**Kick-off: low tunnel tugger**

Factories and warehouses that move goods on castored carts keep asking us for a low tunnel tugger: a driverless tractor that follows magnetic tape, drives under a cart, raises a pin into it and tows it away. We'll sell it from our catalogue, about 300 a year, at a middle price. Cost matters, but so does never blocking an aisle.

**Work**
- Carts weigh up to 1,000 kg and need 637 N of pull. Jolts put 3,000 N backwards on the pin, 315 mm above the floor.
- 50 m/min, forwards only, round curves of 1.5 m radius.
- An eight-hour shift on one charge, towing for under half of it.

**Carts, which won't change**
- Their legs leave 600 mm. Nothing hangs lower than 300 mm.
- Two guide rails start at that height, 440 mm apart inside. Between them it is free up to 340 mm, except for the catcher: 200 mm wide, 305 to 325 mm up, slotted 34 mm for a 30 mm pin, with a 2 kg latch to lift.
- The cart's centre lies up to 200 mm from the pin.
- A misplaced cart must not be lifted or jammed.

**Site**
- Dry halls. Concrete is level to 4 mm under a 2 m straightedge.
- Charging plates stand 12 mm high and 200 mm wide, with two contact strips 100 mm apart.
- Lifts take a vehicle of 2.2 m. Workshop hoists take 250 kg.

**Safety and service**
- ISO 3691-4 applies. It must stop for people and brake when power fails.
- Staff must be able to push a dead vehicle aside, or hoist it.

We have the usual equipment maker's shop: machining, sheet work, welding, painting, electrical assembly and a test floor. Regular suppliers cover castings, mouldings, extrusions, gears, springs, heat treatment, plating, rubber, circuit boards and catalogue drive parts.

**Design reasoning**

**Getting 637 N into the floor**

The tyres decide the pull before the motors do. The cart pulls 315 mm up, so on a 1,200 mm wheelbase each newton takes 315/1,200 = 0.26 N off the front wheels. I estimate 1,320 N on the drive wheels at rest. At a grip of 0.6 they pass 0.6 × 1,320 / (1 + 0.6 × 0.26) = 685 N. That is a thin margin, so weight belongs over the drive.

This also chooses the batteries. Two 12 V, 70 Ah gel blocks weigh 46 kg. A lithium pack of about 16 kg would take some 150 N off the drive wheels and leave about 606 N of pull, so we would buy the weight back as ballast. Eight steel plates in the front corners add the last 7.6 kg.

**Driving and steering in one turntable**

A fixed drive axle amidships needs castors at both ends. With springs of 83 N/mm at the wheels, a 4 mm hollow under the drive takes 332 N off it, and 0.6 × 988 = 593 N fails the brief. A single steered wheel would need a steering motor, reducer and brake as well.

I put two drive wheels, 300 mm apart, under a free slewing ring at the front, and two fixed wheels at the rear. Running the drive wheels against each other turns the ring, up to 90° each way. A 1.5 m curve needs asin(1,200/1,500) = 53°. There the cart's side pull tips the body with 637 × 0.8 × 0.315 = 160 N m, and the rear wheels resist with about 170 N m. Beyond about 55° the inner rear wheel lifts and the body heels onto a support castor.

**Two long motors between two wheels**

Each gearmotor is 202 mm long with brake and encoder. Two end to end need 404 mm, and the tyres leave 250. So they lie side by side, one ahead of the axle and one behind, and drive by 06B chains.

A 400 W motor of 3,200 rpm gives 1.19 N m. Through the 20:1 gearhead and 21/15 teeth, at 85%, that is 1.19 × 28 × 0.85 = 28 N m a wheel, or 747 N on 150 mm tyres. Speed is 3,200/28 = 114 rpm, or 53.9 m/min. Chain pull is 28/0.032 = 875 N, against 1,500 N allowed on the gearhead's shaft. The tyres slip before the motors' peak torque can exceed that.

The 2 N m spring brakes give 2 × 28 / 0.075 = 747 N a wheel, more than grip can use. Grip stops a full cart in about 0.46 m after the brakes close.

**Keeping both tyres loaded**

The drive frame rocks 3° each way, so a wheel can follow 7.9 mm. It hangs on a leading arm with two coil springs and 9.9 mm of travel each way at the axle. The arm's pivot is level with the axle. Full pull gives 637 × 75 = 47.8 N m about it, and the load taken off the wheels gives back 32.8 N m. The nose therefore dips only about 1 mm.

The support castors stand 5 mm off the floor, so normally they take no grip.

**A pin in 260 mm of height**

Between 20 mm of ground clearance and the deck there are 260 mm. The pin's housing takes 77 and its stroke 50, which leaves 133 for an in-line actuator with 50 mm of stroke and a yielding spring. That is too tight, so a Tr12x2 screw and its 40 W motor stand beside the pin and move a lifter under it.

The pin is chromed 42CrMo4, 29.95 mm across, in two bronze bushes 47 mm apart at their centres. At 3,000 N it sees 3,000 × 52.5 / 2,637 = 60 MPa. A spring between lifter and pin pushes with 52 N, enough for pin and latch (30 N). If the pin meets the catcher beside its slot, it stops there and the spring yields.

Lowering under full pull must overcome friction of 0.15 × (1,349 + 712 + 637) = 405 N. The guide sleeve adds about 130 N, as pin and screw stand 66 mm apart. The lift is rated at 298 N and peaks at 600, so this is a short overload lasting about 1.5 s, to be tested.

**Keeping the cart in line**

Two acetal rollers stand 376 mm ahead of the pin, 426 mm apart over their outsides. They leave 7 mm to each rail, about 1° of yaw. With the cart's drag 200 mm off the pin, one roller takes 637 × 200 / 376 = 339 N. A 3,000 N jolt makes that 1,596 N, and whether the post's M8 screw holds it must be worked out.

**Energy, controls and cables**

The electrics take 65 W, and I allow 200 W more while towing. The mean is 160 W, or 1,280 Wh a shift, from 1,680 Wh of battery. Two sprung brushes hang to 6 mm above the floor, so the 12 mm plate pushes them halfway up their stroke.

A laser scanner looks out of the nose. Scanner and stop button act through a safety controller, which drops the drive contactor, both drivers' torque and the brakes' supply. The tape sensor rides on the drive frame, ahead of a 4 mm steel shield, which keeps the front motor's field away.

Power runs along the left wall and signals along the right. Five leads pass down the slewing ring, each with 0.5 m free to twist.

The brake release has a 24 V, 0.8 Ah battery of its own, screwed to the tail bulkhead before the electrics tray goes in. Its built-in charger keeps it full from the traction batteries while the isolator is on.

**Pieces for 300 a year**

This volume suits laser-cut and folded steel without dedicated tooling. The chassis is S235: 4 mm walls and bulkheads, and a 10 mm bridge that carries slewing ring and tow pin. The bridge is tabbed into the walls, and the ring's seat is milled after welding, because welding pulls the plate out of flat. Skirts and flank panels are 2 mm steel, and the decks 4 mm aluminium so that people can step on them.

The hood is vacuum-formed ABS, since an injection mould would not pay back. Pins, axles and hubs are turned. The lift plate and lifter are milled from 6061. Motors, gearheads, chains, slewing ring, tyres, bearings, sensors and controllers are bought.

**Building and reaching it**

The chassis is welded and coated, then takes ballast, support castors and nose equipment. The drive unit is built on the bench, goes in from below, bolts from above and connects by two plugs. Rear wheels and the tested pin module also enter from below. The wired electrics tray and the batteries drop in from above. Panels, hood, decks and rollers close it. Each chain is tightened by a jack screw and held by four carrier screws that a key can reach.

**Check against the brief**

The model below still lacks height-adjustable support castors and a higher underside of the nose. Depending on the buyer's answers, it also lacks retracting rollers and a battery for full pull throughout the shift. All this holds up its release.

- **Pull, 637 N:** to be tested. It is 685 N by calculation, at a grip of 0.6 and with the support castors clear of the floor.
- **Pin, 3,000 N:** met by pin and bridge, still open for the roller posts' screws, with 60 MPa in the pin and at most 3,000 × 70 / 2,000 = 105 MPa in the bridge beside its housing. Tempered 42CrMo4 yields at 650, S235 at 235.
- **Speed:** met at 24 V. The motors can give 53.9 m/min on new tyres, and with 3 mm of tread worn off still 3,200/28 × π × 0.144 = 51.7. At 24 × 50/51.7 = 23.2 V that margin is gone, so the batteries' voltage late in the shift must be measured. Motors of 3,000 rpm would give only 49.8 once 1 mm had worn off. Full pull takes 637 × 0.075 / (2 × 28 × 0.85) = 1.0 N m from each motor, within its 1.19. The controller holds the vehicle to 50 m/min, by the tyre diameter that staff enter at each service. The drive tyres must be changed at 3 mm of wear at the latest, since the support castors then have only 3.9 − 3 × 1,400/1,200 = 0.4 mm left at full pull.
- **Curve:** to be tested. It needs 53° of swivel, only about 2° short of the angle at which a rear wheel lifts at full pull.
- **Shift:** missed if every cart needs full pull, else to be tested. 1,280 of 1,680 Wh is enough only if towing averages 200 W; full pull at full speed takes 637 × 0.84 = 535 W at the wheels, or 2,140 Wh in four hours. Question to the buyer: what pull do the carts average over a shift? Each motor draws 21 A at 24 V to give its 400 W, which is 79%. Full pull throughout therefore needs at least 2,140/(0.85 × 0.79) + 8 × 65 = 3,710 Wh, so a dearer lithium pack, with ballast for the weight it saves.
- **Cart tunnel:** met. Width over screw heads is 505.5 mm. The deck is at 280 mm and the stop button at about 295. Roller screws reach 320.5 mm, between the rails.
- **Catcher:** the heights are met. The pin rises from 280 to 330 mm, and can yield 50 mm under a misplaced cart. But a roller jams on a rail's end if the cart stands over 7 mm off. The buyer must say whether these ends flare; if not, the rollers must retract. Finding the slot is to be tested: it leaves the pin 2 mm a side, and the rollers allow 7, so the tape steering must do the rest.
- **Length:** met, 1,950 mm.
- **Mass:** met. The pieces with ballast add up to about 212 kg, and the hoists take 250. At the 185 kg first estimated, with the same share in front, the pull would drop to about 600 N, so this weight must stay.
- **Floor:** to be tested on new tyres, missed on worn ones. At full pull the support castors have 3.9 mm left on new tyres, so on the worst patch one may touch and take some grip. With 3 mm worn off, a much smaller unevenness does it, and a 4 mm hollow takes 3.6 × 83 = 299 N off the drive. The roughly 530 N of pull left are a miss, so the castors' height must become adjustable. The pull must be tested there on worn tyres too, to set how much wear is allowed.
- **Charging plate:** met on a level floor, where the nose clears 14 mm even with a castor down. A 4 mm hollow and 3 mm of wear lower it by 7 × 1,650/1,200 = 9.6 mm, to 10.4: missed, so the nose's underside must rise, back to and including the front bulkhead.
- **ISO 3691-4 and stopping for people:** to be tested.
- **Braking without power:** met, by spring brakes.
- **Dead vehicle:** hoisting is met. Four M10 points take the hoist; if only two bear, each has 106 kg of the 170 that DIN 580 allows at 45°. For pushing, a held key powers the brakes open, but the force to turn both gearmotors backwards isn't shown and must be measured. Flat traction batteries could not open the brakes, and the tugger would block an aisle, so the release has its own battery. The brakes draw 2 × 0.4 = 0.8 A; at that rate I count on half of its 0.8 Ah, which gives 0.4/0.8 = 0.5 hours. Staff must try it once a year with the isolator off.
- **Price:** not costed.

design.py (build123d, millimetres) builds the pieces and their assembly, and ends with product, the parts list, where each made piece names the folder of its shop programs. Its other words: bodies: what moves as one, the first standing still; joins: how the copies of a body hold; joints: a tree, each at 0 in the pose drawn; stops: copies that meet at the end of a range; couples: gears, screws, belts and cables; rolls: how it runs on the floor; springs: their two ends; cables: drawn only; order: each copy with the way it comes from, and how far; show: about six seconds of the product at work; along: threaded on before the wire is fixed; carries: the load of its use; yearly: how many are made in a year; spec: the ratings, loads, sizes and flows of such a product; drives: what moves each axis; tools: tool points with their payload; unit: two parts of one bought reducer or screw. Part 1 of 5:

FILE: design.py
"""Low tunnel tugger: it drives under a cart, raises a pin into it and tows it along magnetic tape.

x runs forward with the nose at 0, y to the vehicle's left, z up from the floor.
"""
from itertools import pairwise
from math import acos, asin, atan2, cos, degrees, hypot, pi, radians, sin, sqrt, tan

from build123d import *


# ---- Envelope
LENGTH = 1950
HALF_WIDTH = 250
HEIGHT = 280
CLEARANCE = 20
NOSE_FLAT = 80  # half the width of the front flat
NOSE_CORNER_X = -100
TAIL_CHAMFER = 60
CLEAR_HOLE = {3: 3.4, 4: 4.5, 5: 5.5, 6: 6.6, 8: 9, 10: 11}
TAP_DRILL = {3: 2.5, 4: 3.3, 5: 4.2, 6: 5, 8: 6.8, 10: 8.5}
CLINCH = {3: (4.2, 6.3, 1.5), 4: (5.4, 7.9, 2), 5: (6.4, 8.7, 2)}  # self-clinching nuts: hole, body, height
COVER_SCREW, COVER_HOLE = 4, 5  # the hole's play takes up the weldment's tolerance
LEAD_IN = 0.5
DOWEL_D, DOWEL_L = 6, 16
DOWEL_HOLE = DOWEL_D + 0.2  # in the slewing ring
ON_FACE = (Align.CENTER, Align.CENTER, Align.MIN)
UNDER_FACE = (Align.CENTER, Align.CENTER, Align.MAX)

# ---- Axes
SWIVEL_X = -450
PIN_X = -740
REAR_X = -1650
DRIVE_WHEEL_D, DRIVE_TRACK = 150, 300
REAR_WHEEL_D, REAR_TRACK = 125, 400
WHEEL_WIDTH = 50
AXLE_Z, REAR_AXLE_Z = DRIVE_WHEEL_D / 2, REAR_WHEEL_D / 2
SWIVEL_RANGE, SWING_RANGE, TILT_RANGE = 90, 2.9, 3
PIN_STROKE = 50

# ---- Hood
HOOD_T = 3
HOOD_BACK_X = -325
HOOD_DRAFT = 3
HOOD_EDGE_R, SPINE_EDGE_R = 8, 5
CHEEK_TIP = (-161, 162)  # x, z of the cheek's lowest corner
CHEEK_ANGLE, BROW_ANGLE = 29, 6  # the lower edge rises so, behind and ahead of that corner
SHOULDER_X, SHOULDER_ANGLE = -280, 11
SPINE_HALF = 81
DISPLAY_X, DISPLAY_ANGLE = -73, 36
SHOULDER = Plane(Location((SHOULDER_X, 0, HEIGHT), (0, SHOULDER_ANGLE, 0)))
DISPLAY = Plane(Location((DISPLAY_X, 0, HEIGHT), (0, DISPLAY_ANGLE, 0)))
HOOD_RIMS = [Plane(Location((CHEEK_TIP[0], 0, CHEEK_TIP[1]), (0, angle, 0))) for angle in (CHEEK_ANGLE, -BROW_ANGLE)]
CORNER_ANGLE = degrees(atan2(-NOSE_CORNER_X, HALF_WIDTH - NOSE_FLAT))
LAMP_Z, LAMP_SIZE, LAMP_SCREW_PITCH, LAMP_LEAD_D = 200, (130, 44, 11), 108, 10
LAMP_FACES = [  # z points out of the chamfer, x lies level along it
    Location((NOSE_CORNER_X / 2, side * (HALF_WIDTH + NOSE_FLAT) / 2, CHEEK_TIP[1]), (0, 0, 90 + side * CORNER_ANGLE))
    * Rot(90 - HOOD_DRAFT, 0, 0) * Pos(0, LAMP_Z - CHEEK_TIP[1], 0) for side in (1, -1)]
LAMP_SCREWS = [(side * LAMP_SCREW_PITCH / 2, 0) for side in (-1, 1)]

# ---- Controls, down the shoulder and across it
PANEL_T = 1.5
CONTROL_PANEL = [(18, -202), (191, -202), (233, -136), (233, -88), (56, -88), (18, -153)]
KEY_PANEL_AT, KEY_PANEL_SIZE = (131, 163), (94, 64)
BUTTON_HOLE = 22.3  # IEC 60947-5-1 panel hole
STOP_AT, KEY_AT, PENDANT_AT, PIN_BUTTON_AT = (135, -173), (137, 163), (180, -158), (61, -161)  # the last lowers and raises the pin by hand
BUTTON_ROW_Y, BUTTON_FIRST, BUTTON_PITCH = -118, 99, 36
BUTTON_ROW = [(BUTTON_FIRST + k * BUTTON_PITCH, BUTTON_ROW_Y) for k in range(4)]  # white, blue, selector, start
BUTTONS = [STOP_AT, *BUTTON_ROW, PIN_BUTTON_AT, KEY_AT]
PENDANT_HOLE = 12.5
BUTTON_ROOM, PENDANT_ROOM = 32, 23  # the nuts pass through console and hood, and clamp the metal panel alone
CONTROL_PANEL_SCREWS = [(28, -192), (62, -98), (186, -190), (226, -98)]
KEY_PANEL_SCREWS = [(KEY_PANEL_AT[0] + side * 38, KEY_PANEL_AT[1]) for side in (-1, 1)]
PANEL_SCREWS = CONTROL_PANEL_SCREWS + KEY_PANEL_SCREWS
BEZEL_AT, BEZEL_SIZE = (42, 0), (79, 146)
DIGITS_AT, DIGITS_SIZE, DIGITS_R, FILTER_T = (61, 0), (30, 114), 3.5, 2
DISPLAY_STUDS = [(x, y) for x in (12, 38) for y in (-62, 62)]
BOARD_T = 1.6
DISPLAY_BOARD_AT, DISPLAY_BOARD_SIZE, DISPLAY_SPACER, DISPLAY_PLUG_X = (42, 0), (72, 136), 10, 25
CONSOLE_T, CONSOLE_HALF = 2, 230
HOOD_PLUG_AT, HOOD_PLUG_PITCH = (125, 0), 50
HOOD_PLUG_SCREWS = [(HOOD_PLUG_AT[0], side * HOOD_PLUG_PITCH / 2) for side in (-1, 1)]

# ---- Flanks, in x and z
SKIN_T, SEAM = 2, 2
GUARD_TOP = 82
SKIRT_TOP, SKIRT_KNEE_X, SKIRT_FOOT_X, SKIRT_FRONT_X = 126, -216, -138, -106
FLANK_FRONT_X, TAIL_SEAM_X = -170, -1430
SLIT_X, SLIT_HEIGHT = (-590, -311), 6
HOOD_SCREWS = [(-314, 167), (-242, 167), (-205, 158)]
FLANK_SCREWS = [(-184, 158), (-352, 258), *[(x, z) for x in (-700, -1030, -1400) for z in (150, 258)]]
SKIRT_SCREWS = [(x, 65) for x in (-245, -474, -601, -1030, -1400)]
GUARD_SCREWS = [(-120, 34), (-120, 58)]
TAIL_SCREWS = [(x, z) for x in (-1460, -1855) for z in (45, 245)]
ROLLERS = [(-364, side * 186) for side in (1, -1)]
ROLLER_D, ROLLER_Z, ROLLER_H = 54, 291, 23
POST_D, POST_JOURNAL_D, POST_BORE = 22, 13, 8.5

# ---- Chassis
WALL_T, WALL_R = 4, 5
WALL_OUT = HALF_WIDTH - SKIN_T
WALL_IN = WALL_OUT - WALL_T
DECK_T = 4  # aluminium, to be stepped on
DECK_Z = HEIGHT - DECK_T
WALL_FLANGE_Y, DECK_SCREW_Y = 215, 226
WALL_FRONT_X, WALL_BACK_X = -135, -1884
WALL_WINDOWS = [(-520, 160, 290, 140), (-930, 160, 140, 140), (-1130, 160, 140, 140), (-1660, 212, 310, 70), (-1660, 84, 310, 70)]  # x, z, length, height
FRONT_BULKHEAD_X, FRONT_BULKHEAD_TOP = -180, 158
BULKHEAD_XS = (-834, -1238, -1880)  # their rear faces
LEDGE, LEDGE_SEAM = 40, 24  # the bulkheads' top flanges point away from the batteries, and carry the decks on both sides of a seam
DECK_EDGES = (HOOD_BACK_X, BULKHEAD_XS[0] + LEDGE_SEAM, BULKHEAD_XS[1] + WALL_T - LEDGE_SEAM, -LENGTH)
DECK_SCREW_XS = ((-410, -610, -785), (-840, -1230), (-1285, -1560, -1850))
DECK_RIB_X = -340
LIFTING_POINTS = [[(x, side * DECK_SCREW_Y) for side in (1, -1)] for x in (-510, -1400)]  # weld nuts for M10 eye bolts, DIN 580
WELD_NUT_HOLE = 12.5
LOOM_Y, LOOM_Z, GROMMET_HOLE = 205, 213, 50
STRAP_SCREW_Z, TAIL_PANEL_Z, TAIL_WINDOW = 45, 104, (230, 84)
STRAP_T, STRAP_WIDTH, STRAP_R, STRAP_TRAIL = 3, 25, 12, 35
RELEASE_Y, CHARGE_SOCKET_Y, CHARGE_SOCKET_D, CHARGE_SOCKET_L, CHARGE_SOCKET_PITCH = -70, 70, 30, 28, 48
CHARGE_SOCKET_SCREWS = [(CHARGE_SOCKET_Y, TAIL_PANEL_Z + side * CHARGE_SOCKET_PITCH / 2) for side in (-1, 1)]
RELEASE_BATTERY_AT, RELEASE_BATTERY_SIZE, RELEASE_BATTERY_PITCH = (-134, 52), (56, 112, 68), 128  # y, z; height, width, depth
RELEASE_BATTERY_SCREWS = [(RELEASE_BATTERY_AT[0] + side * RELEASE_BATTERY_PITCH / 2, RELEASE_BATTERY_AT[1]) for side in (-1, 1)]
BRIDGE_Z, BRIDGE_T, BRIDGE_FRONT_X, RING_SEAT_DEPTH = 245, 10, -330, 2
BRIDGE_TAB_XS, BRIDGE_TAB, TAB_PLAY = (-420, -780), 40, 0.2  # its tabs lie in slots of the walls, which set it level
BRIDGE_TOP = BRIDGE_Z + BRIDGE_T
REAR_BRIDGE_Z, REAR_BRIDGE_T, REAR_BRIDGE_LENGTH = 141, 8, 180
BAR_SIZE, BAR_SCREW_Y = (40, 8), 100
TRAY_Z, TRAY_T, TRAY_HALF = 160, 2, 168
TRAY_BAR_XS = (-1300, -1845)
CHARGE_X, COLLECTOR_Z, COLLECTOR_SIZE, COLLECTOR_FLANGE_T = -1360, 24, (110, 160, 40), 6
COLLECTOR_TOP = COLLECTOR_Z + COLLECTOR_SIZE[2]
BRUSH_SIZE, BRUSH_HEAD, BRUSH_Y, BRUSH_RAMP = (70, 24, 40), (74, 28, 6), 50, (18, 10)
BRUSH_SPRING, BRUSH_SPRING_Z = (16, 13.2, 38), 20  # outside, bore, fitted length; its seat in the brush
BRUSH_Z, BRUSH_STROKE = 6, 12  # the station's floor plate is 12 high: it passes under the chassis and pushes the brushes halfway in
BATTERY_SIZE = (350, 167, 179)
BATTERY_Y = BATTERY_SIZE[1] / 2
BATTERY_X = (BULKHEAD_XS[0] + BULKHEAD_XS[1] + WALL_T) / 2
BATTERY_BAY = BULKHEAD_XS[0] - BULKHEAD_XS[1] - WALL_T
BATTERY_TRAY_Z, BATTERY_TRAY_T, BATTERY_PLAY = 27, 3, 2
BATTERY_STOP, STOP_PAD_SIZE = (70, 26), (20, 60, 3)
BATTERY_Z = BATTERY_TRAY_Z + BATTERY_TRAY_T
BATTERY_TOP = BATTERY_Z + BATTERY_SIZE[2]
PAD_SIZE, PAD_SQUEEZE = (340, 40, 6), 2
CLAMP_Z = BATTERY_TOP + PAD_SIZE[2] - PAD_SQUEEZE
TIE_POST_X, TIE_POST_FLATS, TIE_POST_L, TIE_POST_TAPPED = 188, 14, CLAMP_Z - BATTERY_Z, (16, 20)  # tapped: depth of thread and of hole
BATTERY_POSTS, BATTERY_POST_D, BATTERY_POST_H = [(side * 150, 58) for side in (1, -1)], 18, 10
CLAMP_HALF, CLAMP_H, FUSE_SIZE = 28, 22, (30, 36, 26)

# ---- Nose bay
SCANNER_X, SCANNER_Z, SCANNER_WIDTH = -112, 30, 102
SCANNER_SCREWS = [(-135, 55), (-100, 55)]  # x, z: the pivot, and the one in the tilt slot
SCANNER_BRACKET_SCREWS = [(y, z) for y in (-25, 25) for z in (45, 75)]
BRACKET_T = 3
READER_AT, READER_SCREW_PITCH, READER_SPACER = (-132, 140), 96, 5
READER_SCREWS = [(READER_AT[0], READER_AT[1] + side * READER_SCREW_PITCH / 2) for side in (-1, 1)]
SOUNDER_AT, SOUNDER_SCREW_PITCH = (-150, 108), 60  # y, z
SOUNDER_SCREWS = [(SOUNDER_AT[0] + side * SOUNDER_SCREW_PITCH / 2, SOUNDER_AT[1]) for side in (-1, 1)]
ANTENNA_AT, ANTENNA_HOLE = (78, 112), 16.5  # y, z

# ---- Front corners, about the swivel's axis
SUPPORT_AT, SUPPORT_WHEEL_D, SUPPORT_WHEEL_WIDTH, SUPPORT_TRAIL, SUPPORT_HEIGHT = (220, 194), 50, 20, 20, 70
SUPPORT_GAP = 5  # the castors run clear of the floor, so they take no grip from the drive; they catch the body when it heels
SHELF_Z, SHELF_T, SHELF_FROM, SWEEP_R = SUPPORT_GAP + SUPPORT_HEIGHT, 10, (130, 100), 245  # the drive unit turns within SWEEP_R
BALLAST_PLATES, WELD_ROOM = 4, 6  # a side: they give the drive wheels the load that the pull needs
BALLAST_BOLTS = [(150, 224), (250, 125)]

# ---- Swivel and suspension, about the swivel's axis
RING_D, RING_SPLIT_D, RING_BORE, RING_H, RING_STEP = 210, 156, 100, 25, 3
RING_OUTER_PCD, RING_INNER_PCD, RING_BOLTS = 187, 124, 6
RING_TOP = BRIDGE_Z + RING_SEAT_DEPTH
DISC_T, GEAR_MODULE, DISC_TEETH, PINION_TEETH, BACKLASH = 8, 2, 120, 20, 0.15
DISC_Z = RING_TOP - RING_H - RING_STEP - DISC_T
CABLE_BORE = 80
ENCODER_X = -GEAR_MODULE * (DISC_TEETH + PINION_TEETH) / 2
ENCODER_Z, ENCODER_PCD, ENCODER_BRACKET_PITCH, ENCODER_BRACKET_T, MESH_SLOT = 231, 26, 84, 2, 3
PINION_Z, PINION_FACE, PINION_HUB, ENCODER_SHAFT_D = DISC_Z + 2, 6, (18, 8), 6
SHAFT_FLAT = (0.5, 4)  # depth and length of the flat that a set screw bears on
PLUG_AT, PLUG_SIZE, PLUG_SCREW_PITCH = (-195, 110), (50, 56, 16), 70  # the drive unit's two plugs lie on the bridge
PLUGS = [(PLUG_AT[0], side * PLUG_AT[1]) for side in (1, -1)]
PLUG_SCREWS = [(x, y + side * PLUG_SCREW_PITCH / 2) for x, y in PLUGS for side in (-1, 1)]
STOP_RADIUS, STOP_POST_D, STOP_POST_H = 158, 20, 24
END_STOP_ANGLE = SWIVEL_RANGE + 2 * degrees(asin(STOP_POST_D / 2 / STOP_RADIUS))
END_STOPS = [(STOP_RADIUS * cos(radians(END_STOP_ANGLE)), side * STOP_RADIUS * sin(radians(END_STOP_ANGLE))) for side in (1, -1)]
FOLD_T, FOLD_R = 6, 8
YOKE_HALF, YOKE_X, YOKE_LOW = 80, (-150, 172), 130
ARM_Z, ARM_X, ARM_TOP = 130, (-224, 116), 180
PIVOT_D, PIVOT_PLAY, END_PLAY = 16, 0.05, 0.5
PIVOT_BUSH = (22, 8, 28, 2)  # seat, length, flange, flange thickness
BUSH_PRESS = 0.045  # a bronze bush is so much larger than its seat (s6)
BUSH_CLOSURE = 0.04  # its bore is sold so much over size (ISO 4379, E6), and closes as it is pressed in
ARM_HALF = YOKE_HALF - FOLD_T - END_PLAY - PIVOT_BUSH[3]
# The arm leads, and its pivot is as low as the axle: a pull of 637 N, less the load that it takes off the wheels, uses a tenth of the travel
SWING_X, SWING_Z, LIMIT_X, LIMIT_Z, TILT_Z = -196, AXLE_Z, 48, 160, 100
PIVOT_BOSS_R, TILT_SADDLE_WIDTH, PIVOT_SADDLE_WIDTH = 22, 36, 48
SPRINGS = [(90, side * 34) for side in (1, -1)]
SPRING_D, SPRING_WIRE, SPRING_COILS, SPRING_FREE = 44, 5, 5.5, 84.5  # 360 N each carries the nose at mid travel; at full droop they are all but free
SEAT_FLANGE, SEAT_HOLE = 1.5, 12
SPRING_Z = ARM_Z + FOLD_T + SEAT_FLANGE
SPRING_FITTED = DISC_Z - FOLD_T - SEAT_FLANGE - SPRING_Z
E_CLIPS = {12: (23, 1.3), 9: (18.5, 1.1)}  # DIN 6799 by groove: outside, thickness

# ---- Drive frame and wheels
FRAME_T, FRAME_IN_Y, FRAME_IN_X, FRAME_Z = 8, 92, 67, (30, 100)
FRAME_OUT_Y, FRAME_OUT_X = FRAME_IN_Y + FRAME_T, FRAME_IN_X + FRAME_T
TILT_STOP_Y = 54
TILT_STOP_Z = TILT_Z + (ARM_Z - TILT_Z - TILT_STOP_Y * sin(radians(TILT_RANGE))) / cos(radians(TILT_RANGE))
SADDLE_HALF = FRAME_IN_X - END_PLAY - PIVOT_BUSH[3]
LEAD_HOLE, LEAD_Y = 25, 37  # each motor's two leads pass a grommet in its cross plate and one in the arm
ARM_LEAD_HOLES = [(way * 9, -way * LEAD_Y) for way in (1, -1)]
CHAIN_PITCH, CHAIN_LINKS, ROLLER_DIAMETER, SPROCKET_T = 9.525, 42, 6.35, 5.3  # ISO 606 06B
CHAIN_WIDTH, CHAIN_SIDE_T = 5.72, 2.6  # between the inner plates; the plates of one side
MOTOR_TEETH, WHEEL_TEETH, GEARHEAD_RATIO = 15, 21, 20
CHAIN_CENTRES = 114
MOTOR_X, MOTOR_Z = CHAIN_CENTRES, AXLE_Z
MOTOR_SQUARE, MOTOR_PILOT, MOTOR_PCD, MOTOR_SHAFT_D = 60, 50, 70, 16  # 60 mm servo flange
CARRIER_SIZE, CARRIER_T = (66, 96), 6
CARRIER_Y = FRAME_IN_Y - CARRIER_T
CARRIER_SCREWS = [(x, z) for x in (-22, 22) for z in (-40, 40)]  # above and below the chain and its guard, where a key reaches them
TAKE_UP = (-1.5, 6.5)  # of the carrier in its slots: 3% of the chain's length
JACK_AT, JACK_L = (78, 55), 30  # y, z of the screw that pushes the gearhead out against the chain
GEARHEAD_L, MOTOR_L, BRAKE_L, FEEDBACK_L = 70, 80, 32, 20
GUARD_T, GUARD_X, GUARD_DEPTH, GUARD_HALF = 1.5, (80, 152), 25, 32
CHAIN_GUARD_SCREWS = [(164, MOTOR_Z + side * 17) for side in (-1, 1)]
TYRE_BORE, TYRE_PRESS, TYRE_GLUE = 100, 0.08, 0.08
HUB_D, REAR_HUB_D, HUB_NECK, HUB_SPIGOT, HUB_BORE = TYRE_BORE + TYRE_PRESS, TYRE_BORE - TYRE_GLUE, (54, 10), (32, 5), 28
SPROCKET_PCD, SPROCKET_SCREWS, SPROCKET_TAPPED = 43, 6, (8.5, 11)  # depth of thread and of hole
BEARING_BORE, BEARING_D, BEARING_W, BEARING_INSET = 20, 47, 14, 6  # 6204
BEARING_SEAT = BEARING_D - 0.02  # N7, since the outer ring turns
SPACER_L = WHEEL_WIDTH - 2 * (BEARING_INSET + BEARING_W)
COLLAR_D, COLLAR_L = 26, 12
CIRCLIP_D, CIRCLIP_T = 49.5, 1.75  # DIN 472 for a 47 bore
AXLE_THREAD, AXLE_THREAD_L = 16, 26
AXLE_FLANGE, AXLE_HEAD = (40, 4, 36), (32, 5, 27)  # diameter, thickness, across flats
HUB_Y = (DRIVE_TRACK - WHEEL_WIDTH) / 2
AXLE_SHOULDER = HUB_Y + BEARING_INSET - FRAME_OUT_Y
AXLE_SEAT_END = HUB_Y + WHEEL_WIDTH - BEARING_INSET + COLLAR_L - END_PLAY - FRAME_OUT_Y
FORK_HALF = WHEEL_WIDTH / 2 - BEARING_INSET + COLLAR_L + FOLD_T
FORK_SCREWS = [(x, y) for x in (-76, 76) for y in (-12, 12)]
SHIELD_T, SHIELD_X, SHIELD_Y, SHIELD_TOP = 4, 160, (-104, 84), 108
TAPE_X, TAPE_Z = 208, 31
TAPE_BRACKET_SCREWS = [(y, 54) for y in (-35, 35)]
TAPE_SENSOR_SCREWS = [(TAPE_X, y) for y in (-45, 45)]

# ---- Tow pin module, about the pin's axis
PIN_D, PIN_COLLAR, PIN_GUIDE_D, PIN_TAIL_D = 30, (40, 10), 24, 16
PIN_BUSH, WIPER = (36, 25), (38, 5)
HOUSING_NECK_D, HOUSING_FLANGE, HOUSING_BARREL_D, HOUSING_Z = 50, (120, 12), 70, 203
HOUSING_PCD = 96
HOUSING_TAPPED, LIFT_PLATE_TAPPED = (13, 16), (10.5, 13)  # depth of thread and of hole
LIFT_PLATE_SCREWS = [(x, y) for x in (-25, 25) for y in (-11, 11)]
LIFT_PLATE_T, LIFT_PLATE_Y = 15, (-40, 160)
LIFT_PLATE_Z = HOUSING_Z - LIFT_PLATE_T
PIN_SPRING_D, PIN_SPRING_WIRE, PIN_SPRING_COILS, PIN_SPRING_FREE, PIN_SPRING_FITTED = 30, 2, 8.5, 140, 80
LIFTER_T = 20
LIFTER_TOP = LIFT_PLATE_Z - PIN_COLLAR[1] - PIN_SPRING_FITTED
LIFTER_Z = LIFTER_TOP - LIFTER_T
ROD_Y, ROD_D, ROD_SHOULDER_D, ROD_STUD_L = 33, 12, 18, 14
SLEEVE_SEAT, SLEEVE_D, SLEEVE_L = 16, 20, 70  # long, since spring and screw push 66 apart
SLEEVE_TOP = LIFTER_Z + SLEEVE_L
SCREW_Y, SCREW_D, SCREW_LEAD, SCREW_END_D, SCREW_BEARING_D = 66, 12, 2, 8, 22  # Tr12x2 in F608 bearings
SCREW_BEARING_W, SCREW_BEARING_FLANGE = 7, 1.5
LEAD_NUT_D, LEAD_NUT_PCD = 18, 27
BELT_PITCH, SCREW_PULLEY_TEETH, MOTOR_PULLEY_TEETH, BELT_CENTRES, BELT_Z = 3, 45, 15, 59.8, 213  # HTD 3M, 71 teeth
PIN_MOTOR_Y, BELT_SLOT = SCREW_Y + BELT_CENTRES, (4, 5)  # the motor's slots, which tension the belt: travel, width
PIN_MOTOR_D, PIN_MOTOR_PCD, PIN_MOTOR_RECESS, PIN_MOTOR_SHAFT_D = 52, 40, 10, 6
SWITCH_ZS = [LIFT_PLATE_Z - 8, LIFTER_TOP - 3, LIFTER_Z - PIN_STROKE + 3]  # pin is up, lifter is up, lifter is down
SWITCH_Y, SWITCH_GAP, SWITCH_SLOT, SWITCH_L = -21.5, 1, 6, 45  # their faces; the gap to the lifter
SWITCH_PLATE_SCREWS = [(x, LIFT_PLATE_Z + LIFT_PLATE_T / 2) for x in (-13, 13)]

# ---- Electrics tray, in x and y
TRAY_TOP = TRAY_Z + TRAY_T
RAIL_AT, RAIL_LENGTH, RAIL_H = (-1555, -85), 480, 7.5  # EN 60715 35 mm rail
RAIL_SCREWS = [(RAIL_AT[0] + side * 225, RAIL_AT[1]) for side in (-1, 1)]
TERMINALS_X, SAFETY_X, PLC_X, RADIO_X, CONVERTER_X = -1380, -1470, -1580, -1680, -1745
CONTACTOR_AT, CHARGE_CONTACTOR_AT, CONTACTOR_SCREW_PITCH = (-1410, 85), (-1345, 85), 76
DRIVERS, DRIVER_SCREW_PITCH = [(-1515, 80), (-1620, 80)], 130
RELAY_BOARD_AT, RELAY_BOARD_SIZE, RELAY_SPACER, LAMP_PLUG_X = (-1755, 80), (110, 100), 6, -28
RELAY_BOARD_HOLES = [(x * (RELAY_BOARD_SIZE[0] / 2 - 5), y * (RELAY_BOARD_SIZE[1] / 2 - 5)) for x in (-1, 1) for y in (-1, 1)]
RELAY_SCREWS = [(RELAY_BOARD_AT[0] + x, RELAY_BOARD_AT[1] + y) for x, y in RELAY_BOARD_HOLES]
CONTACTOR_SCREWS = [(x, y + side * CONTACTOR_SCREW_PITCH / 2) for x, y in (CONTACTOR_AT, CHARGE_CONTACTOR_AT) for side in (-1, 1)]
DRIVER_SCREWS = [(x, y + side * DRIVER_SCREW_PITCH / 2) for x, y in DRIVERS for side in (-1, 1)]
GEAR_SCREWS = CONTACTOR_SCREWS + DRIVER_SCREWS
TRAY_SCREWS = [(x, side * BAR_SCREW_Y) for x in TRAY_BAR_XS for side in (-1, 1)]


# ======== Sketch helpers

def circle_of(diameter, count, start=0, centre=(0, 0)):
    """Points evenly spaced on a pitch circle."""
    turns = [radians(start + 360 * k / count) for k in range(count)]
    return [(centre[0] + diameter / 2 * cos(a), centre[1] + diameter / 2 * sin(a)) for a in turns]


def both_sides(points):
    """An outline from its +y half."""
    return [*points, *[(x, -y) for x, y in reversed(points)]]


def pierce(points, diameter):
    """Round holes in the open sketch."""
    with Locations(*points):
        Circle(diameter / 2, mode=Mode.SUBTRACT)


def window(centre, length, height, radius):
    """An opening with round corners in the open sketch."""
    with Locations(centre):
        RectangleRounded(length, height, radius, mode=Mode.SUBTRACT)


def arc_slot(centre, radius, middle, half_angle, width, mode=Mode.ADD):
    """A curved slot in the open sketch."""
    SlotArc(Edge.make_circle(radius, Plane(centre), middle - half_angle, middle + half_angle), width, mode=mode)


def discs(plane, points, diameter):
    """A sketch of circles, to cut holes with."""
    with BuildSketch(plane) as sketch:
        with Locations(*points):
            Circle(diameter / 2)
    return sketch.sketch


def blind_threads(plane, points, size, depths):
    """Tapped holes in the open part, along the plane's z."""
    for diameter, depth in zip((size, TAP_DRILL[size]), depths):
        extrude(discs(plane, points, diameter), amount=depth, mode=Mode.SUBTRACT)


def folded(plane, points, thickness, radius):
    """Section of a bent sheet that lies to the left of the line through points; radius is the inside one."""
    face = [Vector(*p) for p in points]
    ways = [(b - a).normalized() for a, b in pairwise(face)]
    lefts = [Vector(-way.Y, way.X) for way in ways]
    mitres = [lefts[0], *[(a + b) / (1 + a.dot(b)) for a, b in pairwise(lefts)], lefts[-1]]
    back = [p + mitre * thickness for p, mitre in zip(face, mitres)]
    with BuildSketch(plane) as sketch:
        Polygon(*[(p.X, p.Y) for p in face + back[::-1]], align=None)
        for k, (a, b) in enumerate(pairwise(ways), 1):
            outer, inner = (face[k], back[k]) if a.cross(b).Z > 0 else (back[k], face[k])
            fillet(sketch.vertices().sort_by_distance(outer)[0], radius + thickness)
            fillet(sketch.vertices().sort_by_distance(inner)[0], radius)
    return sketch.sketch


def stepped(start, steps, bore=0):
    """Half section of a turned piece: steps are (diameter, z at which it ends), rising from z = start."""
    with BuildSketch(Plane.XZ) as sketch:
        for (_, low), (diameter, high) in pairwise([(0, start), *steps]):
            with Locations((bore / 2, low)):
                Rectangle((diameter - bore) / 2, high - low, align=Align.MIN)
    return sketch.sketch


def rims(part, *places, at=((0, 0),)):
    """The round edges at (diameter, z), about the z axis or about the points at."""
    return [edge for edge in part.edges().filter_by(GeomType.CIRCLE) for diameter, z in places for x, y in at
            if abs(2 * edge.radius - diameter) < 0.01 and (edge.arc_center - Vector(x, y, z)).length < 0.01]


def gear_outline(teeth):
    """Involute spur teeth of 20 degrees, one of them on +x."""
    pitch = GEAR_MODULE * teeth / 2
    base, root, tip = pitch * cos(radians(20)), pitch - 1.25 * GEAR_MODULE, pitch + GEAR_MODULE

    def flank(radius, tooth, side):
        pressure = acos(min(base / radius, 1))
        half = (pi * GEAR_MODULE / 2 - BACKLASH) / (2 * pitch) + tan(radians(20)) - radians(20) - tan(pressure) + pressure
        angle = 2 * pi * tooth / teeth + side * half
        return radius * cos(angle), radius * sin(angle)

    foot, edges = max(base, root), []
    for k in range(teeth):
        for side in (-1, 1):
            edges.append(Edge.make_three_point_arc(*[flank(r, k, side) for r in (foot, pitch, tip)]))
            if foot > root:
                edges.append(Edge.make_line(flank(root, k, side), flank(foot, k, side)))
        edges.append(Edge.make_three_point_arc(flank(tip, k, -1), flank(tip, k, 0), flank(tip, k, 1)))
        edges.append(Edge.make_three_point_arc(flank(root, k, 1), flank(root, k + 0.5, 0), flank(root, k + 1, -1)))
    face = Face(Wire(edges))
    return face if face.normal_at().Z > 0 else -face


def cheek_z(x):
    """Height of the hood's lower edge behind the cheek's tip."""
    return CHEEK_TIP[1] + (CHEEK_TIP[0] - x) * tan(radians(CHEEK_ANGLE))


def skirt_z(x):
    """Height of the skirt's edge where it steps down to the nose guard."""
    return GUARD_TOP + (SKIRT_TOP - GUARD_TOP) * (x - SKIRT_FOOT_X) / (SKIRT_KNEE_X - SKIRT_FOOT_X)


def under_cheek(top):
    """The front edge of wall and flank panel, which follows the hood with a seam."""
    back = HOOD_BACK_X - SEAM
    return [(FLANK_FRONT_X, cheek_z(FLANK_FRONT_X) - SEAM), (back, cheek_z(back) - SEAM), (back, top)]


# ======== Hood and what it carries

def hood_form(inset, foot):
    """The hood's closed shape, inset from its outside and standing on z = foot: with HOOD_T, the forming tool."""
    lean = tan(radians(HOOD_DRAFT))
    grow = (CHEEK_TIP[1] - foot) * lean - inset / cos(radians(HOOD_DRAFT))
    back, top = HOOD_BACK_X - 30, HEIGHT - inset
    with BuildPart() as shoulders:
        with BuildSketch(Plane.XY.offset(foot)):
            Polygon(*both_sides([(0, NOSE_FLAT), (NOSE_CORNER_X, HALF_WIDTH), (back, HALF_WIDTH)]), align=None)
            offset(amount=grow, kind=Kind.INTERSECTION)
        extrude(amount=top - foot, taper=HOOD_DRAFT)
        split(bisect_by=SHOULDER.offset(-inset), keep=Keep.BOTTOM)
        fillet([e for e in shoulders.edges() if e.center().Z > foot + 1], HOOD_EDGE_R - inset)
    with BuildPart() as spine:
        with BuildSketch(Plane.XY.offset(foot)):
            Polygon(*both_sides([(0, SPINE_HALF + 3), (SHOULDER_X - 30, SPINE_HALF + 3)]), align=None)
            offset(amount=grow, kind=Kind.INTERSECTION)
        extrude(amount=top - foot, taper=HOOD_DRAFT)
        split(bisect_by=DISPLAY.offset(-inset), keep=Keep.BOTTOM)
        fillet([e for e in spine.edges() if e.center().Z > foot + 1], SPINE_EDGE_R - inset)
    return shoulders.part + spine.part


def make_hood():
    with BuildPart() as hood:
        add(hood_form(0, CHEEK_TIP[1] - 10))
        add(hood_form(HOOD_T, CHEEK_TIP[1] - 20), mode=Mode.SUBTRACT)
        split(bisect_by=Plane.YZ.offset(HOOD_BACK_X))
        for plane in HOOD_RIMS:
            split(bisect_by=plane)
        for points, diameter in ((BUTTONS, BUTTON_ROOM), ([PENDANT_AT], PENDANT_ROOM), (PANEL_SCREWS, CLEAR_HOLE[4])):
            extrude(discs(SHOULDER, points, diameter), amount=2 * HOOD_T, both=True, mode=Mode.SUBTRACT)
        with BuildSketch(DISPLAY):
            with Locations(DIGITS_AT):
                RectangleRounded(*DIGITS_SIZE, DIGITS_R)
            with Locations(*DISPLAY_STUDS):
                Circle(CLEAR_HOLE[3] / 2)
        extrude(amount=2 * HOOD_T, both=True, mode=Mode.SUBTRACT)
        for face in LAMP_FACES:
            for points, diameter in ((LAMP_SCREWS, CLEAR_HOLE[4]), ([(0, 0)], LAMP_LEAD_D)):
                extrude(discs(Plane(face), points, diameter), amount=2 * HOOD_T, both=True, mode=Mode.SUBTRACT)
    return hood.part


CONSOLE = SHOULDER.offset(-HOOD_T)
CONSOLE_STANDOFFS = [CONSOLE.to_local_coords(Vector(x, 0, z)) for x, z in HOOD_SCREWS]


def make_console():
    """Lies under the hood's shoulders, carries the controls, and hangs on the side walls."""
    depth = 135
    with BuildPart() as console:
        section = folded(Plane.YZ.offset(-30), [(CONSOLE_HALF, -depth), (CONSOLE_HALF, 0), (-CONSOLE_HALF, 0), (-CONSOLE_HALF, -depth)], CONSOLE_T, CONSOLE_T)
        extrude(section, amount=270)
        with BuildSketch(Plane.XZ):
            Polygon((10, 0), (10, -22), (-21, -60), (-21, -124), (112, -112), (112, -45), (165, -24), (165, -2 * CONSOLE_T - 1),
                    (240, -2 * CONSOLE_T - 1), (240, 0), align=None)
            pierce([(p.X, p.Z) for p in CONSOLE_STANDOFFS], 7.1)
        extrude(amount=HALF_WIDTH, both=True, mode=Mode.INTERSECT)
        with BuildSketch():
            Polygon(*both_sides([(-30, HALF_WIDTH), (165, HALF_WIDTH), (165, 220), (190, 203), (236, 135), (236, 88), (170, 88), (150, 68)]), align=None)
            pierce(BUTTONS, BUTTON_ROOM)
            pierce([PENDANT_AT], PENDANT_ROOM)
            pierce(PANEL_SCREWS, CLINCH[4][0])
            pierce(HOOD_PLUG_SCREWS, CLEAR_HOLE[4])
            window((62, 0), 64, 140, 10)
        extrude(amount=-depth, mode=Mode.INTERSECT)
    return console.part


def make_control_panel():
    with BuildPart() as panel:
        with BuildSketch() as sketch:
            Polygon(*CONTROL_PANEL, align=None)
            fillet(sketch.vertices(), 2)
            pierce([STOP_AT, *BUTTON_ROW, PIN_BUTTON_AT], BUTTON_HOLE)
            pierce([PENDANT_AT], PENDANT_HOLE)
            pierce(CONTROL_PANEL_SCREWS, CLEAR_HOLE[4])
        extrude(amount=PANEL_T)
    return panel.part


def make_key_panel():
    with BuildPart() as panel:
        with BuildSketch():
            with Locations(KEY_PANEL_AT):
                RectangleRounded(*KEY_PANEL_SIZE, 2)
            pierce([KEY_AT], BUTTON_HOLE)
            pierce(KEY_PANEL_SCREWS, CLEAR_HOLE[4])
        extrude(amount=PANEL_T)
    return panel.part


def make_display_bezel():
    with BuildPart() as bezel:
        with BuildSketch():
            with Locations(BEZEL_AT):
                RectangleRounded(*BEZEL_SIZE, 2)
            window(DIGITS_AT, DIGITS_SIZE[0] - 4, DIGITS_SIZE[1] - 4, 2)
            pierce(DISPLAY_STUDS, 3)
        extrude(amount=PANEL_T)
    return bezel.part


def make_display_filter():
    """Sits in the hood's opening, bonded behind the bezel."""
    with BuildPart() as lens:
        with BuildSketch():
            RectangleRounded(DIGITS_SIZE[0] - 1, DIGITS_SIZE[1] - 1, DIGITS_R)
        extrude(amount=-FILTER_T)
    return lens.part


DISPLAY_BOARD_HOLES = [(x - DISPLAY_BOARD_AT[0], y) for x, y in DISPLAY_STUDS]


def make_display_board():
    with BuildPart() as board:
        with BuildSketch():
            Rectangle(*DISPLAY_BOARD_SIZE)
            pierce(DISPLAY_BOARD_HOLES, 3.2)
        extrude(amount=BOARD_T)
    return board.part


# ======== Outer panels

def make_skirt():
    with BuildPart() as skirt:
        with BuildSketch(Plane.XZ) as sketch:
            back = TAIL_SEAM_X + SEAM
            Polygon((SKIRT_FRONT_X, CLEARANCE), (SKIRT_FRONT_X, GUARD_TOP), (SKIRT_FOOT_X, GUARD_TOP), (SKIRT_KNEE_X, SKIRT_TOP),
                    (back, SKIRT_TOP), (back, CLEARANCE), align=None)
            fillet(sketch.vertices(), 2)
            pierce(SKIRT_SCREWS + GUARD_SCREWS, COVER_HOLE)
        extrude(amount=SKIN_T / 2, both=True)
    return skirt.part


def make_flank_panel():
    with BuildPart() as panel:
        with BuildSketch(Plane.XZ) as sketch:
            back, low = TAIL_SEAM_X + SEAM, SKIRT_TOP + SEAM
            Polygon((FLANK_FRONT_X, skirt_z(FLANK_FRONT_X) + SEAM), *under_cheek(DECK_Z), (back, DECK_Z), (back, low),
                    (SLIT_X[0], low), (SLIT_X[0], low + SLIT_HEIGHT), (SLIT_X[1], low + SLIT_HEIGHT), (SLIT_X[1], low), (SKIRT_KNEE_X, low), align=None)
            fillet(sketch.vertices(), 2)
            pierce(HOOD_SCREWS, CLEAR_HOLE[5])
            pierce(FLANK_SCREWS, COVER_HOLE)
        extrude(amount=SKIN_T / 2, both=True)
    return panel.part


TAIL_PLAN = [(TAIL_CHAMFER - LENGTH, HALF_WIDTH), (-LENGTH, HALF_WIDTH - TAIL_CHAMFER)]


def make_tail_cover():
    with BuildPart() as cover:
        section = folded(Plane.XY.offset(CLEARANCE), both_sides([(TAIL_SEAM_X - SEAM, HALF_WIDTH), *TAIL_PLAN]), SKIN_T, 3)
        extrude(section, amount=DECK_Z - CLEARANCE)
        extrude(discs(Plane.XZ, TAIL_SCREWS, COVER_HOLE), amount=HALF_WIDTH, both=True, mode=Mode.SUBTRACT)
        with BuildSketch(Plane.YZ.offset(-LENGTH)):  # a hand's way to the sunk isolator, brake release and charging socket
            with Locations((0, TAIL_PANEL_Z)):
                RectangleRounded(*TAIL_WINDOW, 15)
        extrude(amount=SKIN_T, mode=Mode.SUBTRACT)
    return cover.part


DECK_SCREWS = [[(x, side * DECK_SCREW_Y) for x in xs for side in (1, -1)] for xs in DECK_SCREW_XS]


def make_front_deck():
    with BuildPart() as deck:
        with BuildSketch() as sketch:
            Polygon(*both_sides([(DECK_EDGES[0] - SEAM, HALF_WIDTH), (DECK_EDGES[1] + SEAM / 2, HALF_WIDTH)]), align=None)
            fillet(sketch.vertices(), 2)
            pierce(DECK_SCREWS[0], COVER_HOLE)
            pierce(ROLLERS, POST_D + 2)
            pierce([(PIN_X, 0)], HOUSING_NECK_D + 2)
            pierce(LIFTING_POINTS[0], CLEAR_HOLE[10])
        extrude(amount=DECK_T)
    return deck.part


def make_battery_deck():
    with BuildPart() as deck:
        with BuildSketch() as sketch:
            Polygon(*both_sides([(DECK_EDGES[1] - SEAM / 2, HALF_WIDTH), (DECK_EDGES[2] + SEAM / 2, HALF_WIDTH)]), align=None)
            fillet(sketch.vertices(), 2)
            pierce(DECK_SCREWS[1], COVER_HOLE)
            with Locations((BATTERY_X, 0)):  # vents for the batteries' gas
                with GridLocations(20, 240, 7, 2):
                    SlotOverall(60, 6, rotation=90, mode=Mode.SUBTRACT)
        extrude(amount=DECK_T)
    return deck.part


def make_rear_deck():
    with BuildPart() as deck:
        with BuildSketch() as sketch:
            Polygon(*both_sides([(DECK_EDGES[2] - SEAM / 2, HALF_WIDTH), *TAIL_PLAN]), align=None)
            fillet(sketch.vertices(), 5)
            pierce(DECK_SCREWS[2], COVER_HOLE)
            pierce(LIFTING_POINTS[1], CLEAR_HOLE[10])
        extrude(amount=DECK_T)
    return deck.part


def make_guide_roller():
    with BuildPart() as roller:
        revolve(stepped(0, [(ROLLER_D, ROLLER_H)], POST_JOURNAL_D), Axis.Z)
        fillet(rims(roller, (ROLLER_D, 0), (ROLLER_D, ROLLER_H)), 4)
        chamfer(rims(roller, (POST_JOURNAL_D, 0), (POST_JOURNAL_D, ROLLER_H)), LEAD_IN)
    return roller.part


POST_H = ROLLER_Z + ROLLER_H + END_PLAY - BRIDGE_TOP


def make_roller_post():
    with BuildPart() as post:
        journal = POST_JOURNAL_D - 0.2
        revolve(stepped(0, [(POST_D, ROLLER_Z - BRIDGE_TOP), (journal, POST_H)], POST_BORE), Axis.Z)
        chamfer(rims(post, (POST_D, 0), (journal, POST_H)), LEAD_IN)
    return post.part


# ======== Welded chassis

def make_left_wall():
    with BuildPart() as wall:
        section = folded(Plane.YZ.offset(WALL_BACK_X), [(WALL_OUT, CLEARANCE), (WALL_OUT, DECK_Z), (WALL_FLANGE_Y, DECK_Z)], WALL_T, WALL_R)
        extrude(section, amount=WALL_FRONT_X - WALL_BACK_X)
        with BuildSketch(Plane.XZ):
            Polygon((WALL_FRONT_X, CLEARANCE), (WALL_FRONT_X, GUARD_TOP - SEAM), (FLANK_FRONT_X, skirt_z(FLANK_FRONT_X)), *under_cheek(DECK_Z),
                    (WALL_BACK_X, DECK_Z), (WALL_BACK_X, CLEARANCE), align=None)
            for x, z, length, height in WALL_WINDOWS:
                window((x, z), length, height, 15)
            pierce(HOOD_SCREWS, CLEAR_HOLE[5])
            pierce(FLANK_SCREWS + SKIRT_SCREWS + TAIL_SCREWS, COVER_SCREW)
            with Locations(*[(x, BRIDGE_Z + BRIDGE_T / 2) for x in BRIDGE_TAB_XS]):
                Rectangle(BRIDGE_TAB + TAB_PLAY, BRIDGE_T + TAB_PLAY, mode=Mode.SUBTRACT)
        extrude(amount=HALF_WIDTH, both=True, mode=Mode.INTERSECT)
        for points, diameter in ((DECK_SCREWS, COVER_SCREW), (LIFTING_POINTS, WELD_NUT_HOLE)):
            extrude(discs(Plane.XY.offset(DECK_Z), sum(points, []), diameter), amount=-WALL_T, mode=Mode.SUBTRACT)
    return wall.part


def make_right_wall():
    with BuildPart() as wall:
        add(make_left_wall())
        mirror(about=Plane.XZ, mode=Mode.REPLACE)
    return wall.part


GUARD_PLAN = both_sides([(WALL_FRONT_X, -WALL_OUT), (NOSE_CORNER_X, -WALL_OUT), (0, -NOSE_FLAT)])


def make_nose_guard():
    with BuildPart() as guard:
        extrude(folded(Plane.XY.offset(CLEARANCE), GUARD_PLAN, WALL_T, WALL_R), amount=GUARD_TOP - CLEARANCE)
        extrude(discs(Plane.XZ, GUARD_SCREWS, COVER_SCREW), amount=HALF_WIDTH, both=True, mode=Mode.SUBTRACT)
    return guard.part


def make_nose_floor():
    with BuildPart() as floor:
        with BuildSketch() as sketch:
            back = FRONT_BULKHEAD_X
            Polygon((back, -WALL_OUT), *GUARD_PLAN[1:-1], (back, WALL_OUT), align=None)
            offset(amount=-WALL_T, kind=Kind.INTERSECTION)
            fillet(sketch.vertices().filter_by_position(Axis.X, WALL_FRONT_X, 0), WALL_R + 1)
            window(READER_AT, 64, 70, 6)
            pierce(READER_SCREWS, 4)
        extrude(amount=WALL_T)
    return floor.part


def make_front_bulkhead():
    with BuildPart() as bulkhead:
        with BuildSketch(Plane.YZ):
            with Locations((0, CLEARANCE)):
                Rectangle(2 * WALL_IN, FRONT_BULKHEAD_TOP - CLEARANCE, align=(Align.CENTER, Align.MIN))
            pierce(SCANNER_BRACKET_SCREWS, CLEAR_HOLE[5])
            pierce(SOUNDER_SCREWS, 4)
            pierce([ANTENNA_AT], ANTENNA_HOLE)
        extrude(amount=WALL_T)
    return bulkhead.part


def bulkhead_outline():
    """Fits between the walls and their flanges, with two windows above the electrics tray."""
    shoulder, step = DECK_Z - WALL_T - WALL_R - 1, WALL_FLANGE_Y - 1
    with BuildSketch() as sketch:
        half = [(WALL_IN, CLEARANCE), (WALL_IN, shoulder), (step, shoulder), (step, DECK_Z)]
        Polygon(*half, *[(-y, z) for y, z in reversed(half)], align=None)
        for side in (-1, 1):
            window((side * 88, 215), 140, 44, 15)
    return sketch.sketch


def make_bulkhead():
    """One stands at each end of the battery bay; its flange points to +x."""
    with BuildPart() as bulkhead:
        extrude(folded(Plane.XZ, [(LEDGE, DECK_Z), (0, DECK_Z), (0, CLEARANCE)], WALL_T, WALL_R), amount=WALL_IN, both=True)
        with BuildSketch(Plane.YZ):
            add(bulkhead_outline())
            for side in (-1, 1):
                window((side * 115, 112), 200, 124, 15)
            pierce([(side * LOOM_Y, LOOM_Z) for side in (-1, 1)], GROMMET_HOLE)
        extrude(amount=LEDGE, mode=Mode.INTERSECT)
    return bulkhead.part


def make_tail_bulkhead():
    """Carries the isolator, the brake release and its battery, the charging socket and the antistatic strap."""
    with BuildPart() as bulkhead:
        with BuildSketch(Plane.YZ):
            add(bulkhead_outline())
            for side in (-1, 1):
                window((side * 168, 140), 104, 80, 15)
            pierce([(0, TAIL_PANEL_Z), (RELEASE_Y, TAIL_PANEL_Z)], BUTTON_HOLE)
            pierce([(CHARGE_SOCKET_Y, TAIL_PANEL_Z)], CHARGE_SOCKET_D + 1)
            pierce([(0, STRAP_SCREW_Z), *CHARGE_SOCKET_SCREWS, *RELEASE_BATTERY_SCREWS], 4)
        extrude(amount=WALL_T)
    return bulkhead.part


PIN_OFFSET = (PIN_X - SWIVEL_X, 0)
ENCODER_BRACKET_SCREWS = [(ENCODER_X, side * ENCODER_BRACKET_PITCH / 2) for side in (-1, 1)]
RING_SEAT_D, RING_OPENING, PIN_PILOT_D = RING_D + 0.2, RING_BORE + 10, HOUSING_NECK_D + 0.2
RING_DOWEL = circle_of(RING_OUTER_PCD, 1, 30)  # clocks the outer ring to its bolts


def make_swivel_bridge():
    """Built about the swivel's axis, underside at z = 0."""
    with BuildPart() as bridge:
        with BuildSketch():
            Polygon(*both_sides([(BRIDGE_FRONT_X - SWIVEL_X, WALL_IN), (BULKHEAD_XS[0] + WALL_T - SWIVEL_X, WALL_IN)]), align=None)
            with Locations(*[(x - SWIVEL_X, 0) for x in BRIDGE_TAB_XS]):
                Rectangle(BRIDGE_TAB, 2 * (WALL_OUT - LEAD_IN))
            for side in (-1, 1):
                window((-302, side * 155), 104, 140, 20)
            pierce([(0, 0)], RING_OPENING)
            pierce([(ENCODER_X, 0)], 42)
            pierce([PIN_OFFSET], PIN_PILOT_D)
            pierce(circle_of(RING_OUTER_PCD, RING_BOLTS), CLEAR_HOLE[8])
            pierce(circle_of(HOUSING_PCD, 4, 45, PIN_OFFSET), CLEAR_HOLE[10])
            pierce(END_STOPS + [(x - SWIVEL_X, y) for x, y in ROLLERS], 8)
            pierce(ENCODER_BRACKET_SCREWS, 5)
            pierce(PLUG_SCREWS, 4)
            pierce(RING_DOWEL, DOWEL_D)
        extrude(amount=BRIDGE_T)
        Cylinder(RING_SEAT_D / 2, RING_SEAT_DEPTH, align=ON_FACE, mode=Mode.SUBTRACT)
        chamfer(rims(bridge, (RING_SEAT_D, 0), (PIN_PILOT_D, 0), at=[(0, 0), PIN_OFFSET]), LEAD_IN)
    return bridge.part


def make_deck_rib():
    """Stands on the bridge, under the front deck's free edge."""
    with BuildPart() as rib:
        with BuildSketch(Plane.YZ):
            Rectangle(2 * (WALL_FLANGE_Y - 5), DECK_Z - BRIDGE_TOP, align=(Align.CENTER, Align.MIN))
        extrude(amount=WALL_T)
    return rib.part


def corner_outline(inset):
    """What the drive unit's sweep leaves of the front left corner, inset from wall and bulkhead."""
    with BuildSketch() as sketch:
        with Locations(SHELF_FROM):
            Rectangle(FRONT_BULKHEAD_X - SWIVEL_X - inset - SHELF_FROM[0], WALL_IN - inset - SHELF_FROM[1], align=Align.MIN)
        pierce([(0, 0)], 2 * SWEEP_R)
        fillet(sketch.vertices(), 3)
    return sketch.sketch


def make_castor_shelf():
    with BuildPart() as shelf:
        with BuildSketch():
            add(corner_outline(0))
            pierce([SUPPORT_AT], 10)
            pierce(BALLAST_BOLTS, 8)
        extrude(amount=SHELF_T / 2, both=True)
    return shelf.part


REAR_BRIDGE_SCREWS = [(x, y + side * REAR_TRACK / 2) for side in (1, -1) for x, y in FORK_SCREWS]


def make_rear_bridge():
    with BuildPart() as bridge:
        with BuildSketch():
            Rectangle(REAR_BRIDGE_LENGTH, 2 * WALL_IN)
            window((0, 0), 110, 300, 20)
            pierce(REAR_BRIDGE_SCREWS, 8)
        extrude(amount=REAR_BRIDGE_T)
    return bridge.part


def make_cross_bar():
    with BuildPart() as bar:
        with BuildSketch():
            Rectangle(BAR_SIZE[0], 2 * WALL_IN)
            pierce([(0, side * BAR_SCREW_Y) for side in (-1, 1)], 6)
        extrude(amount=BAR_SIZE[1])
    return bar.part


TIE_POSTS = [(side * TIE_POST_X, 0) for side in (1, -1)]


def make_battery_tray():
    with BuildPart() as tray:
        half = BATTERY_Y + BATTERY_SIZE[1] / 2 + 7.5
        section = folded(Plane.YZ, [(-half, 36), (-half, 0), (half, 0), (half, 36)], BATTERY_TRAY_T, 4)
        extrude(section, amount=BATTERY_BAY / 2, both=True)
        with BuildSketch():
            with GridLocations(160, 2 * BATTERY_Y, 2, 2):
                RectangleRounded(120, 100, 15)
            with Locations(*TIE_POSTS):
                Circle(CLEAR_HOLE[8] / 2)
        extrude(amount=BATTERY_TRAY_T, mode=Mode.SUBTRACT)
    return tray.part


def make_battery_stop():
    with BuildPart() as stop:
        with BuildSketch(Plane.YZ):
            Rectangle(*BATTERY_STOP, align=(Align.CENTER, Align.MIN))
        extrude(amount=WALL_T)
    return stop.part


# ======== What is screwed into the chassis

def make_tie_post():
    """Its length sets how far the clamp squeezes its pad on the batteries."""
    with BuildPart() as post:
        extrude(hexagon(0, TIE_POST_FLATS), amount=TIE_POST_L)
        for end in (Plane.XY, -Plane.XY.offset(TIE_POST_L)):
            blind_threads(end, [(0, 0)], 8, TIE_POST_TAPPED)
    return post.part

def make_battery_clamp():
    with BuildPart() as clamp:
        section = folded(Plane.YZ, [(-CLAMP_HALF, CLAMP_H), (-CLAMP_HALF, 0), (CLAMP_HALF, 0), (CLAMP_HALF, CLAMP_H)], BRACKET_T, 4)
        extrude(section, amount=TIE_POST_X + 11, both=True)
        extrude(discs(Plane.XY, TIE_POSTS, CLEAR_HOLE[8]), amount=BRACKET_T, mode=Mode.SUBTRACT)
    return clamp.part


def make_electrics_tray():
    with BuildPart() as tray:
        section = folded(Plane.YZ.offset(TRAY_BAR_XS[1] - 20), [(-TRAY_HALF, 18), (-TRAY_HALF, 0), (TRAY_HALF, 0), (TRAY_HALF, 18)], TRAY_T, TRAY_T)
        extrude(section, amount=TRAY_BAR_XS[0] - TRAY_BAR_XS[1] + 40)
        for points, diameter in ((TRAY_SCREWS, CLEAR_HOLE[6]), (GEAR_SCREWS + RAIL_SCREWS, CLINCH[4][0]), (RELAY_SCREWS, CLINCH[3][0])):
            extrude(discs(Plane.XY, points, diameter), amount=TRAY_T, mode=Mode.SUBTRACT)
    return tray.part


def make_relay_board():
    with BuildPart() as board:
        with BuildSketch():
            Rectangle(*RELAY_BOARD_SIZE)
            pierce(RELAY_BOARD_HOLES, 3.2)
        extrude(amount=BOARD_T)
    return board.part


def make_scanner_bracket():
    """Built in place against the front bulkhead; the slot levels the scan plane."""
    with BuildPart() as bracket:
        back, half = FRONT_BULKHEAD_X + WALL_T, SCANNER_WIDTH / 2 + BRACKET_T
        (pivot_x, pivot_z), (slot_x, _) = SCANNER_SCREWS
        section = folded(Plane.XY.offset(32), both_sides([(slot_x + 14, half), (back, half)]), BRACKET_T, 4)
        extrude(section, amount=56)
        with BuildSketch(Plane.XZ):
            arc_slot((pivot_x, pivot_z), slot_x - pivot_x, 0, 5, CLEAR_HOLE[5])
            with Locations((pivot_x, pivot_z)):
                Circle(CLEAR_HOLE[5] / 2)
        extrude(amount=half, both=True, mode=Mode.SUBTRACT)
        extrude(discs(Plane.YZ.offset(back), SCANNER_BRACKET_SCREWS, CLINCH[5][0]), amount=BRACKET_T, mode=Mode.SUBTRACT)
    return bracket.part


def make_ballast_plate():
    with BuildPart() as plate:
        with BuildSketch():
            add(corner_outline(WELD_ROOM))
            pierce([SUPPORT_AT], CLEAR_HOLE[10])
            pierce(BALLAST_BOLTS, CLEAR_HOLE[8])
        extrude(amount=SHELF_T / 2, both=True)
    return plate.part


# ======== Swivel and suspension, built about the swivel's axis at their true height

RING_INNER_BOLTS = circle_of(RING_INNER_PCD, RING_BOLTS)
DISC_DOWELS = circle_of(RING_INNER_PCD, 2, 90)  # they centre the teeth on the inner ring


def make_swivel_disc():
    with BuildPart() as disc:
        with BuildSketch():
            add(gear_outline(DISC_TEETH))
            pierce([(0, 0)], CABLE_BORE)
            pierce(RING_INNER_BOLTS, CLEAR_HOLE[8])
            pierce(DISC_DOWELS, DOWEL_D)
        extrude(amount=DISC_T)
    return disc.part


PINION_H = PINION_FACE + PINION_HUB[1]
PINION_SET_Z = PINION_FACE + PINION_HUB[1] / 2


def make_encoder_pinion():
    with BuildPart() as pinion:
        extrude(gear_outline(PINION_TEETH), amount=PINION_FACE)
        Cylinder(PINION_HUB[0] / 2, PINION_H, align=ON_FACE)
        Cylinder(ENCODER_SHAFT_D / 2, PINION_H, align=ON_FACE, mode=Mode.SUBTRACT)
        extrude(discs(Plane.YZ, [(0, PINION_SET_Z)], 3), amount=PINION_HUB[0], mode=Mode.SUBTRACT)
    return pinion.part


def make_encoder_bracket():
    """A hat that hangs under the bridge, in slots that set the mesh; the encoder stands on z = 0."""
    with BuildPart() as bracket:
        rise, reach, low = BRIDGE_Z - ENCODER_Z - ENCODER_BRACKET_T, ENCODER_BRACKET_PITCH / 2 + 9, -ENCODER_BRACKET_T
        line = [(-reach, rise), (-26, rise), (-26, low), (26, low), (26, rise), (reach, rise)]
        extrude(folded(Plane.YZ, line, ENCODER_BRACKET_T, 2), amount=20, both=True)
        with BuildSketch():
            Circle(13 / 2)
            with Locations(*circle_of(ENCODER_PCD, 3)):
                Circle(CLEAR_HOLE[3] / 2)
            with GridLocations(0, ENCODER_BRACKET_PITCH, 1, 2):
                SlotCenterToCenter(MESH_SLOT, CLEAR_HOLE[5])
        extrude(amount=20, both=True, mode=Mode.SUBTRACT)
    return bracket.part
